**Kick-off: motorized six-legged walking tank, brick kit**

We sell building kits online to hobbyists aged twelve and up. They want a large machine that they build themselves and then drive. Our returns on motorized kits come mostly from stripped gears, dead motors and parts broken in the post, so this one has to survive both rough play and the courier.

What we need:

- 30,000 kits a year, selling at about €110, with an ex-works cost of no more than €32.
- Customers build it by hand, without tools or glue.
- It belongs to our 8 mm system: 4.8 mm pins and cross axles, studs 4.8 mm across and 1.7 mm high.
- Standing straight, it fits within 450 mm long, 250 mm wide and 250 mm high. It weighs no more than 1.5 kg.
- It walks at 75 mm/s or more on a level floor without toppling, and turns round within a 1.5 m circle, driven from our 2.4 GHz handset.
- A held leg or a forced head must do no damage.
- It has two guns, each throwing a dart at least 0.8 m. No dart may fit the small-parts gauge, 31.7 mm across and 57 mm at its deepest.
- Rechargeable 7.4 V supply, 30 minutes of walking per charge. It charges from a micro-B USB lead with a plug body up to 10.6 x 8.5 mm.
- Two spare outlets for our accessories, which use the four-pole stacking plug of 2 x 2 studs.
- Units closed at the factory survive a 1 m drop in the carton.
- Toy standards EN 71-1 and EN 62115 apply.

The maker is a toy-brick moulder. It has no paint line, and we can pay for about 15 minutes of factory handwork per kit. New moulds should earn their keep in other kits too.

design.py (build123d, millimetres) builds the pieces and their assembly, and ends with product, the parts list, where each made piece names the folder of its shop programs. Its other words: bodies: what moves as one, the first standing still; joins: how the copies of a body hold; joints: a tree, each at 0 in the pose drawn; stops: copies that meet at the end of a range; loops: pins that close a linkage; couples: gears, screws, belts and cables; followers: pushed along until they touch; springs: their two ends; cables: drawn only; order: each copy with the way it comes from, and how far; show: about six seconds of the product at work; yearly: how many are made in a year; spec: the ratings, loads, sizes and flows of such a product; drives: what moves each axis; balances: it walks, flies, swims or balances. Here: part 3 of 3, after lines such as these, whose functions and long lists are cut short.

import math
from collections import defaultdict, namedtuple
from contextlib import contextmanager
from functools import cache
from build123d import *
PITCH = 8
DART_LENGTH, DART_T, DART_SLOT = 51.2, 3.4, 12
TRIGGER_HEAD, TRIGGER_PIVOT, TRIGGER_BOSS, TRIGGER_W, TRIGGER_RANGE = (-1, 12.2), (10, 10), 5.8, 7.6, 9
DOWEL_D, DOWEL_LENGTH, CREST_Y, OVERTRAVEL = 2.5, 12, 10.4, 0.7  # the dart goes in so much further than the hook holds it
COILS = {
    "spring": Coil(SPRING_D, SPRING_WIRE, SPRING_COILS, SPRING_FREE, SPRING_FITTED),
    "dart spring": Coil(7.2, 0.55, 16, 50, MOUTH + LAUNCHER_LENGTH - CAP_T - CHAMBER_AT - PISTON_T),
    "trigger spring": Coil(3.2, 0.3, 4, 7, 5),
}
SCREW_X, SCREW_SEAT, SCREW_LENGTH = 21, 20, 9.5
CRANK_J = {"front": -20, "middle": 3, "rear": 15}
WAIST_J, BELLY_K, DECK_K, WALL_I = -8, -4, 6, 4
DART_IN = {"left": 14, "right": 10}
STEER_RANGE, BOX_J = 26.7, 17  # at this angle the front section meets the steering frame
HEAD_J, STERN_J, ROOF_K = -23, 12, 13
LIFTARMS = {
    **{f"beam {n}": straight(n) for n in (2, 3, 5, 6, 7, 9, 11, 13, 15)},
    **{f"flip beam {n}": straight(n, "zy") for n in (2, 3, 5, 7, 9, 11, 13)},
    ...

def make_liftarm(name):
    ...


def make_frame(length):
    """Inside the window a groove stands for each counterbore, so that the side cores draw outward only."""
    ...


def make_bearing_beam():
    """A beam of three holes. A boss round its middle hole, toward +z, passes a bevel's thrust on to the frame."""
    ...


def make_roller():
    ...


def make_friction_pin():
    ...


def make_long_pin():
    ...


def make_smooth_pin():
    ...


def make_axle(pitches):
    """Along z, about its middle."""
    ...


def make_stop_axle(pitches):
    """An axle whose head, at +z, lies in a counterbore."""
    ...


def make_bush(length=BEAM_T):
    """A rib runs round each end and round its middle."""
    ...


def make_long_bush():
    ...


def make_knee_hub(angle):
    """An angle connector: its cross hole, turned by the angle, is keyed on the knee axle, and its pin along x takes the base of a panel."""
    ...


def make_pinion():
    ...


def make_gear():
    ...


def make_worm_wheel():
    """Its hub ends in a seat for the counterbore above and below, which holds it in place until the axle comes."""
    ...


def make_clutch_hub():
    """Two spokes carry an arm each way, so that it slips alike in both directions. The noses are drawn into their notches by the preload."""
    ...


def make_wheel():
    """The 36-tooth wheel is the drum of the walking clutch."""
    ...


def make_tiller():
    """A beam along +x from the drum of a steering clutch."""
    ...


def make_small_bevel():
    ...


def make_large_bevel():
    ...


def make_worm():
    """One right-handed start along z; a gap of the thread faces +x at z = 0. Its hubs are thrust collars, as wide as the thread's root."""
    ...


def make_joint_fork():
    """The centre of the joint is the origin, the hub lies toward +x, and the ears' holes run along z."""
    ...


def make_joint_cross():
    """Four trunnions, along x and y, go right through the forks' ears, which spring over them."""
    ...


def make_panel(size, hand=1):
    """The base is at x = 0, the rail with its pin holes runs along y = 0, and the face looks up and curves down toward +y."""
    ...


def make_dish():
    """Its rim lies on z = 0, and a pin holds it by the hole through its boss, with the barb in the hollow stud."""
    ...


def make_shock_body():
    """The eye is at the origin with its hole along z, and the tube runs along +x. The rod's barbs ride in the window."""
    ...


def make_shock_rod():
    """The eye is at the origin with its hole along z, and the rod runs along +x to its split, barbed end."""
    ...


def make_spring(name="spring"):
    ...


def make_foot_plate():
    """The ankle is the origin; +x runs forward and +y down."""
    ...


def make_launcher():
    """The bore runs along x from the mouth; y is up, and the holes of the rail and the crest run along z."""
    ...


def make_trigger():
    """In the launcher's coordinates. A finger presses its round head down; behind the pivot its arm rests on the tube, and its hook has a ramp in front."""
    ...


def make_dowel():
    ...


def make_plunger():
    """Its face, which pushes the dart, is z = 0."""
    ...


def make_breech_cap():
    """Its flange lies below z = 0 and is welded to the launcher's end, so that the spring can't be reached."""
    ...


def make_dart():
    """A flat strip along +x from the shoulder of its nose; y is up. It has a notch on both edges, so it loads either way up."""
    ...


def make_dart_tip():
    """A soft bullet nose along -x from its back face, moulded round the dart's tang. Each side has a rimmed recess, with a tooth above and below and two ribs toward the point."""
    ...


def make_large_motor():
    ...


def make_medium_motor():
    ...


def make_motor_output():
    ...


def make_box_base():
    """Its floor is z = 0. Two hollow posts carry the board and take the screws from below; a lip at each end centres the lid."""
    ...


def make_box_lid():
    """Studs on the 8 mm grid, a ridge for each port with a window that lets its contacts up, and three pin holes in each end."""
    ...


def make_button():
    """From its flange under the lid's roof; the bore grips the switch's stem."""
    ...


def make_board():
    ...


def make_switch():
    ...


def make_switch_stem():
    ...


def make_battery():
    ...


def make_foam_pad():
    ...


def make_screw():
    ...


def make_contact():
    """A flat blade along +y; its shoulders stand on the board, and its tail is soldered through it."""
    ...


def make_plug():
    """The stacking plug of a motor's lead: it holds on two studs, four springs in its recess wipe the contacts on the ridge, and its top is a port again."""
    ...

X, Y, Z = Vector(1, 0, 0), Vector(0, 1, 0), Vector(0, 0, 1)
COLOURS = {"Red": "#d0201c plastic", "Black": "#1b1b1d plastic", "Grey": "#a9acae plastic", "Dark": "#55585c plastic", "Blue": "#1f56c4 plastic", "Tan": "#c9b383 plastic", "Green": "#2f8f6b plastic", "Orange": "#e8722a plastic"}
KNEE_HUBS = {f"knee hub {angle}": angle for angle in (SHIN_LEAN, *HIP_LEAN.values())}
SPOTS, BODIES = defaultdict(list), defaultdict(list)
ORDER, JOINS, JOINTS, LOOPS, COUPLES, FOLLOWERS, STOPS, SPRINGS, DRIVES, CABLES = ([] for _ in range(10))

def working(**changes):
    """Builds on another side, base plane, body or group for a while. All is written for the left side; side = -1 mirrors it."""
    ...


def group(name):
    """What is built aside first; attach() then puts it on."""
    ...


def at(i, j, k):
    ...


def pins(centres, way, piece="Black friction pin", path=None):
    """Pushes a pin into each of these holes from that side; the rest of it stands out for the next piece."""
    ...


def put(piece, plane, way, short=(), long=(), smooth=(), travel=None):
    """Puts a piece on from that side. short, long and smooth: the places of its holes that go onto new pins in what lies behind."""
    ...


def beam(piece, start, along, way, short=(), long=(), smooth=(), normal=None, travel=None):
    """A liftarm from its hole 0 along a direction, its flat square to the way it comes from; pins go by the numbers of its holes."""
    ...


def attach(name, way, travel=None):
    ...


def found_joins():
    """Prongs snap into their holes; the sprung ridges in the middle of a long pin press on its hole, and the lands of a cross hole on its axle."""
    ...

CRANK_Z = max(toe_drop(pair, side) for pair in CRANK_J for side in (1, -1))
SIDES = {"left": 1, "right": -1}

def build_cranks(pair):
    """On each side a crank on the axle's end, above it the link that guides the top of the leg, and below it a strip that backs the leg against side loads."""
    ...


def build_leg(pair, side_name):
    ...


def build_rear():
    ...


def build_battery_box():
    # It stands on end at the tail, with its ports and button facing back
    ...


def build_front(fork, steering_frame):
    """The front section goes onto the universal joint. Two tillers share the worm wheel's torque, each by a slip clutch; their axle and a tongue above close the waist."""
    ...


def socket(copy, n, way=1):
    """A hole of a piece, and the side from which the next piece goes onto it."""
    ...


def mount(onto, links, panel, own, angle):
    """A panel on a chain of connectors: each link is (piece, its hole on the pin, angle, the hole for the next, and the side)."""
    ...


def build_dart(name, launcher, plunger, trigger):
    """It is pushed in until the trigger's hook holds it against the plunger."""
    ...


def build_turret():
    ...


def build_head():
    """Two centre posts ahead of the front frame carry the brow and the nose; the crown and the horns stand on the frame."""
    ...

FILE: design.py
def build_armour():
    """The single panels, which the builder poses. The ridges of a friction pin hold 0.018 N m; the heaviest panel asks 0.001 N m of them."""
    for side in SIDES.values():
        with working(side=side, body="front frame"):
            beam("Red beam 5", at(2, WAIST_J - 8, DECK_K + 2), Y, Z, short=(0, 4))
            mount((at(1, -27, -2), -Y), [("Red beam 2", 0, -80, 1, 1), ("Red flip beam 2", 1, 120, 0, 1)], "Red short panel A", 2, 5)  # face
            mount((at(1, -22, -5), X), [("Red flip beam 2", 0, -164, 1, 1), ("Red flip beam 2", 0, 114, 1, -1)], "Red medium panel A", 6, -159)  # jaw
            mount((at(1, -25, -1), X), [("Red beam 2", 0, -20, 1, 1), ("Red beam 3", 0, 185, 2, 1)], "Red wide panel A", 7, 72)  # cheek
            mount((at(4, -13, 5), X), [("Black flip beam 2", 0, -10, 1, 1)], "Red wide panel A", 1, 108)  # shoulder
        with working(side=side):
            mount((at(3, -5, 6), Z), [("Red beam 3", 0, -20, 2, -1), ("Red beam 2", 0, -50, 1, 1)], "Red medium panel B", 5, -37)  # flank
            mount((at(5, 0, 6), X), [("Black flip beam 5", 0, 40, 3, 1), ("Red flip beam 2", 1, -110, 0, -1)], "Red long panel B", 5, 5)  # wing
            mount((at(2, STERN_J, 9), X), [("Red beam 3", 0, -150, 2, 1), ("Red flip beam 2", 0, 110, 1, -1)], "Red medium panel B", 4, -90)  # fin
            mount((at(4, 4, 3), Y), [("Black flip beam 2", 0, 80, 1, -1), ("Red beam 3", 0, 40, 2, 1)], "Red short panel B", 5, 2)  # side


def build_neck():
    """A blade stands outside each front link; it is built aside and comes down from above."""
    seat = at(WALL_I, WAIST_J - 8, DECK_K)
    for side_name, side in SIDES.items():
        with working(side=side, body="front frame"):
            with group(f"{side_name} neck"):
                foot = put("Red flip beam 2", Plane(seat + Z * PITCH, X.rotate(Axis.Z, -8), Z), Z)
                mount(socket(foot, 1), [("Red beam 3", 0, 0, 2, -1)], "Red blade panel B", 1, 100)
            pins([seat], Z)
            attach(f"{side_name} neck", Z)


with working(base=Plane.XY.offset(CRANK_Z)):
    build_front(*build_rear())
    launchers = build_turret()
    build_battery_box()
    with working(body="front frame"):
        build_head()
    build_armour()
    for pair in CRANK_J:
        build_cranks(pair)
    build_neck()
    for pair in CRANK_J:
        for side_name in SIDES:
            build_leg(pair, side_name)
    for side_name, side in SIDES.items():
        with working(side=side):
            build_dart(side_name, *launchers[side_name])


def make_shape(shape):
    """The solid of a shape, by its name in the kit."""
    words = shape.split()
    if shape in LIFTARMS:
        return make_liftarm(shape)
    if shape in KNEE_HUBS:
        return make_knee_hub(KNEE_HUBS[shape])
    if shape in COILS:
        return make_spring(shape)
    if words[-1].isdigit():
        return {"frame": make_frame, "axle": make_axle, "stop": make_stop_axle}[words[0]](int(words[-1]))
    if words[1:2] == ["panel"]:
        return make_panel(words[0], {"A": 1, "B": -1}[words[2]])
    return {
        "battery": make_battery, "bearing beam": make_bearing_beam, "board": make_board, "box base": make_box_base, "box lid": make_box_lid, "breech cap": make_breech_cap, "bush": make_bush,
        "button": make_button, "clutch hub": make_clutch_hub, "contact": make_contact, "dart": make_dart, "dart tip": make_dart_tip, "dish": make_dish,
        "dowel": make_dowel, "foam pad": make_foam_pad, "foot plate": make_foot_plate, "friction pin": make_friction_pin, "gear": make_gear,
        "joint cross": make_joint_cross, "joint fork": make_joint_fork, "large bevel": make_large_bevel, "large motor": make_large_motor,
        "large motor output": make_motor_output, "launcher": make_launcher, "long bush": make_long_bush, "long pin": make_long_pin,
        "medium motor": make_medium_motor, "medium motor output": make_motor_output, "pinion": make_pinion, "plug": make_plug, "plunger": make_plunger,
        "roller": make_roller, "screw": make_screw, "shock body": make_shock_body, "shock rod": make_shock_rod, "small bevel": make_small_bevel,
        "smooth pin": make_smooth_pin, "switch": make_switch, "switch stem": make_switch_stem, "tiller": make_tiller, "trigger": make_trigger, "wheel": make_wheel,
        "worm": make_worm, "worm wheel": make_worm_wheel,
    }[shape]()


def shape_of(piece):
    return piece.split(" ", 1)[1] if piece.split()[0] in COLOURS else piece.lower()


def material_of(shape):
    """Acetal where it springs or slides, nylon for what runs against acetal, soft dart tips, ABS for the rest."""
    if shape == "dart tip":
        return "TPE"
    if shape in ("large bevel", "wheel", "gear", "worm wheel", "joint cross"):
        return "PA6"
    return "acetal (POM)" if shape.split()[-1] in ("pin", "bevel", "pinion", "worm", "fork", "rod", "hub", "trigger", "plunger") or shape in KNEE_HUBS or "axle" in shape and shape not in LIFTARMS else "ABS"


if __name__ == "__main__":
    solids = {shape: make_shape(shape) for shape in {shape_of(piece) for piece in SPOTS}}
    copies = lambda piece: [spot * solids[shape_of(piece)] for spot in SPOTS[piece]]
    assembly = Compound(children=[
        *copies("Black T beam"),  # Black T beam
        *copies("Grey T beam"),  # Grey T beam
        *copies("Grey axle 2"),  # Grey axle 2
        *copies("Grey axle 3"),  # Grey axle 3
        *copies("Grey axle 4"),  # Grey axle 4
        *copies("Grey axle 5"),  # Grey axle 5
        *copies("Grey axle 9"),  # Grey axle 9
        *copies("Grey axle 10"),  # Grey axle 10
        *copies("Grey axle 11"),  # Grey axle 11
        *copies("Grey axle 12"),  # Grey axle 12
        *copies("Grey axle 13"),  # Grey axle 13
        *copies("Grey axle 15"),  # Grey axle 15
        *copies("Black axle block"),  # Black axle block
        *copies("Battery"),  # Battery
        *copies("Red beam 2"),  # Red beam 2
        *copies("Black beam 3"),  # Black beam 3
        *copies("Red beam 3"),  # Red beam 3
        *copies("Black beam 5"),  # Black beam 5
        *copies("Grey beam 5"),  # Grey beam 5
        *copies("Red beam 5"),  # Red beam 5
        *copies("Grey beam 6"),  # Grey beam 6
        *copies("Black beam 7"),  # Black beam 7
        *copies("Dark beam 7"),  # Dark beam 7
        *copies("Grey beam 7"),  # Grey beam 7
        *copies("Black beam 9"),  # Black beam 9
        *copies("Grey beam 9"),  # Grey beam 9
        *copies("Black beam 11"),  # Black beam 11
        *copies("Grey beam 11"),  # Grey beam 11
        *copies("Black beam 13"),  # Black beam 13
        *copies("Black beam 15"),  # Black beam 15
        *copies("Grey beam 15"),  # Grey beam 15
        *copies("Grey bearing beam"),  # Grey bearing beam
        *copies("Red bent beam"),  # Red bent beam
        *copies("Red blade panel A"),  # Red blade panel A
        *copies("Red blade panel B"),  # Red blade panel B
        *copies("Board"),  # Board
        *copies("Dark box base"),  # Dark box base
        *copies("Grey box lid"),  # Grey box lid
        *copies("Grey breech cap"),  # Grey breech cap
        *copies("Grey bush"),  # Grey bush
        *copies("Red bush"),  # Red bush
        *copies("Green button"),  # Green button
        *copies("Tan clutch hub"),  # Tan clutch hub
        *copies("Contact"),  # Contact
        *copies("Black crank"),  # Black crank
        *copies("Black cross block"),  # Black cross block
        *copies("Grey dart"),  # Grey dart
        *copies("Dart spring"),  # Dart spring
        *copies("Grey dart tip"),  # Grey dart tip
        *copies("Dark dish"),  # Dark dish
        *copies("Dowel"),  # Dowel
        *copies("Black flip beam 2"),  # Black flip beam 2
        *copies("Grey flip beam 2"),  # Grey flip beam 2
        *copies("Red flip beam 2"),  # Red flip beam 2
        *copies("Black flip beam 3"),  # Black flip beam 3
        *copies("Black flip beam 5"),  # Black flip beam 5
        *copies("Grey flip beam 7"),  # Grey flip beam 7
        *copies("Black flip beam 9"),  # Black flip beam 9
        *copies("Black flip beam 11"),  # Black flip beam 11
        *copies("Black flip beam 13"),  # Black flip beam 13
        *copies("Foam pad"),  # Foam pad
        *copies("Black foot plate"),  # Black foot plate
        *copies("Black frame 7"),  # Black frame 7
        *copies("Grey frame 7"),  # Grey frame 7
        *copies("Black frame 11"),  # Black frame 11
        *copies("Grey frame 11"),  # Grey frame 11
        *copies("Black friction pin"),  # Black friction pin
        *copies("Blue friction pin"),  # Blue friction pin
        *copies("Tan gear"),  # Tan gear
        *copies("Tan joint cross"),  # Tan joint cross
        *copies("Grey joint fork"),  # Grey joint fork
        *copies("Black knee bracket"),  # Black knee bracket
        *copies("Black knee hub 14"),  # Black knee hub 14
        *copies("Black knee hub 22"),  # Black knee hub 22
        *copies("Black knee hub 30"),  # Black knee hub 30
        *copies("Tan large bevel"),  # Tan large bevel
        *copies("Large motor"),  # Large motor
        *copies("Large motor output"),  # Large motor output
        *copies("Red large panel A"),  # Red large panel A
        *copies("Red large panel B"),  # Red large panel B
        *copies("Grey launcher"),  # Grey launcher
        *copies("Black link"),  # Black link
        *copies("Grey long bush"),  # Grey long bush
        *copies("Red long panel A"),  # Red long panel A
        *copies("Red long panel B"),  # Red long panel B
        *copies("Blue long pin"),  # Blue long pin
        *copies("Medium motor"),  # Medium motor
        *copies("Medium motor output"),  # Medium motor output
        *copies("Red medium panel A"),  # Red medium panel A
        *copies("Red medium panel B"),  # Red medium panel B
        *copies("Grey pinion"),  # Grey pinion
        *copies("Plug"),  # Plug
        *copies("Black plunger"),  # Black plunger
        *copies("Black roller"),  # Black roller
        *copies("Screw"),  # Screw
        *copies("Red shock body"),  # Red shock body
        *copies("Black shock bracket"),  # Black shock bracket
        *copies("Black shock rod"),  # Black shock rod
        *copies("Red short panel A"),  # Red short panel A
        *copies("Red short panel B"),  # Red short panel B
        *copies("Black small L beam"),  # Black small L beam
        *copies("Red small L beam"),  # Red small L beam
        *copies("Dark small bevel"),  # Dark small bevel
        *copies("Tan smooth pin"),  # Tan smooth pin
        *copies("Spring"),  # Spring
        *copies("Grey stop axle 2"),  # Grey stop axle 2
        *copies("Grey stop axle 3"),  # Grey stop axle 3
        *copies("Switch"),  # Switch
        *copies("Switch stem"),  # Switch stem
        *copies("Black tiller"),  # Black tiller
        *copies("Black trigger"),  # Black trigger
        *copies("Trigger spring"),  # Trigger spring
        *copies("Dark wheel"),  # Dark wheel
        *copies("Red wide panel A"),  # Red wide panel A

        *copies("Red wide panel B"),  # Red wide panel B
        *copies("Grey worm"),  # Grey worm
        *copies("Tan worm wheel"),  # Tan worm wheel
    ])

LARGE_MOTOR, MEDIUM_MOTOR = "large brick motor, planetary gear motor 7.4 V 320 rpm, 1.3 A stalled", "medium brick motor, planetary gear motor 7.4 V 330 rpm, 0.85 A stalled"
TACT_SWITCH = "tact switch 6 x 6 x 7, 12 V 50 mA"
# A pin's prongs and a clutch hub's arms are thin springs; ridges and noses are drawn into what they press on
SPRUNG = {shape: {"flexible": True} for shape in ("friction pin", "long pin", "smooth pin", "clutch hub")}
LATCHED = {f"{name} dart": DART_IN[name] - DART_LENGTH + OVERTRAVEL for name in SIDES}
TRIGGERS = [{f"{name} trigger": angle for name in SIDES} for angle in (0, TRIGGER_RANGE)]
product = {
    "name": "MK-Hexa six-legged walking tank, brick kit",
    "yearly": 30000,
    "pieces": {
        **{piece: {"folder": shape_of(piece).lower().replace(" ", "_"), "material": material_of(shape_of(piece)), "finish": COLOURS[piece.split()[0]], **SPRUNG.get(shape_of(piece), {})}
           for piece in SPOTS if piece.split()[0] in COLOURS},
        **{name.capitalize(): {"folder": name.replace(" ", "_"), "material": "spring steel", "finish": "steel"} for name in COILS},
        "Contact": {"folder": "contact", "material": "brass C260", "finish": "nickel"},
        "Board": {"folder": "board", "material": "FR4", "finish": "green"},
        "Switch": {"bought": TACT_SWITCH, "finish": COLOURS["Black"], "material": "PA6", "grams": 0.2},
        "Switch stem": {"bought": TACT_SWITCH, "finish": COLOURS["Black"], "material": "PA6", "grams": 0.1},
        "Battery": {"bought": "lithium polymer pack 2S 7.4 V 500 mAh 10C, two 702530 cells, with protection and balancing board, its thermistor and a plug", "finish": "#b9bcc0 plastic", "grams": 25},
        "Foam pad": {"bought": "double-sided foam tape 30 x 22 x 1", "finish": "black rubber", "material": "foam", "grams": 0.1},
        "Screw": {"bought": f"TAPPING 2.2x{SCREW_LENGTH}"},
        "Plug": {"bought": "four-pole stacking brick plug 2 x 2 studs with wiping contacts, 3 A, on the motor's lead", "finish": COLOURS["Dark"], "material": "ABS", "grams": 3},
        "Dowel": {"bought": "centre-grooved pin ISO 8742 2.5 x 12", "finish": "steel", "material": "free-cutting steel 11SMnPb30", "grams": 0.4},
        "Large motor": {"bought": LARGE_MOTOR, "finish": COLOURS["Grey"], "material": "ABS", "grams": 41},
        "Large motor output": {"bought": LARGE_MOTOR, "finish": COLOURS["Orange"], "material": "acetal (POM)", "grams": 2},
        "Medium motor": {"bought": MEDIUM_MOTOR, "finish": COLOURS["Grey"], "material": "ABS", "grams": 30},
        "Medium motor output": {"bought": MEDIUM_MOTOR, "finish": COLOURS["Orange"], "material": "acetal (POM)", "grams": 2},
    },
    "bodies": dict(BODIES),
    # Snaps between two bodies are the barbs of smooth pins, shock rods and trunnions: they hold end to end and let the joint move
    "joins": JOINS + list(found_joins()),
    "joints": JOINTS,
    "loops": LOOPS,
    "couples": COUPLES,
    "followers": FOLLOWERS,
    "stops": STOPS,
    "springs": SPRINGS,
    "drives": DRIVES,
    # Rails: the pack gives 7.4 V and up to 5 A; behind a 1.5 A resettable fuse, a regulator makes 3.3 V, 250 mA, for the radio controller, and transistor Q1 switches the motor rail.
    # USB gives 5 V, 0.5 A to the charger, which charges the pack with 0.25 A. The pack's two leads are the first two cables.
    # Large motor: bridge A of driver U2, port J3, third cable. Medium motor: bridge B of driver U3, port J4, fourth cable. Ports J5 and J6 are spare.
    # All four ports are alike and limited to 0.98 A; the controller reads each one's current and stops a motor that has strained for a second.
    # The button is on the board: it resets the controller, which cuts the motor rail, and the next press wakes it. There are no brakes or encoders.
    "cables": CABLES,
    "balances": True,
    "order": ORDER,
    "show": [
        {"move": TRIGGERS[1], "seconds": 0.1},
        {"move": LATCHED, "seconds": 0.5},
        {"move": TRIGGERS[0], "seconds": 0.1},
        {"move": {"walk": 360}, "seconds": 1, "steady": True},
        {"move": {"walk": 720, "steer": STEER_RANGE}, "seconds": 1, "steady": True},
        {"move": {"walk": 1260, "steer": -STEER_RANGE}, "seconds": 1.5, "steady": True},
        {"move": {"walk": 1620, "steer": 0}, "seconds": 1, "steady": True},
        {"move": {**TRIGGERS[1], **{f"{leg} spring": 4 for leg in ("front right", "middle left", "rear right")}}, "seconds": 0.4},
        {"move": {f"{name} dart": DART_IN[name] for name in SIDES}, "seconds": 0.3},
    ],
    "spec": {"grams": 1300, "volts": 7.4},
}
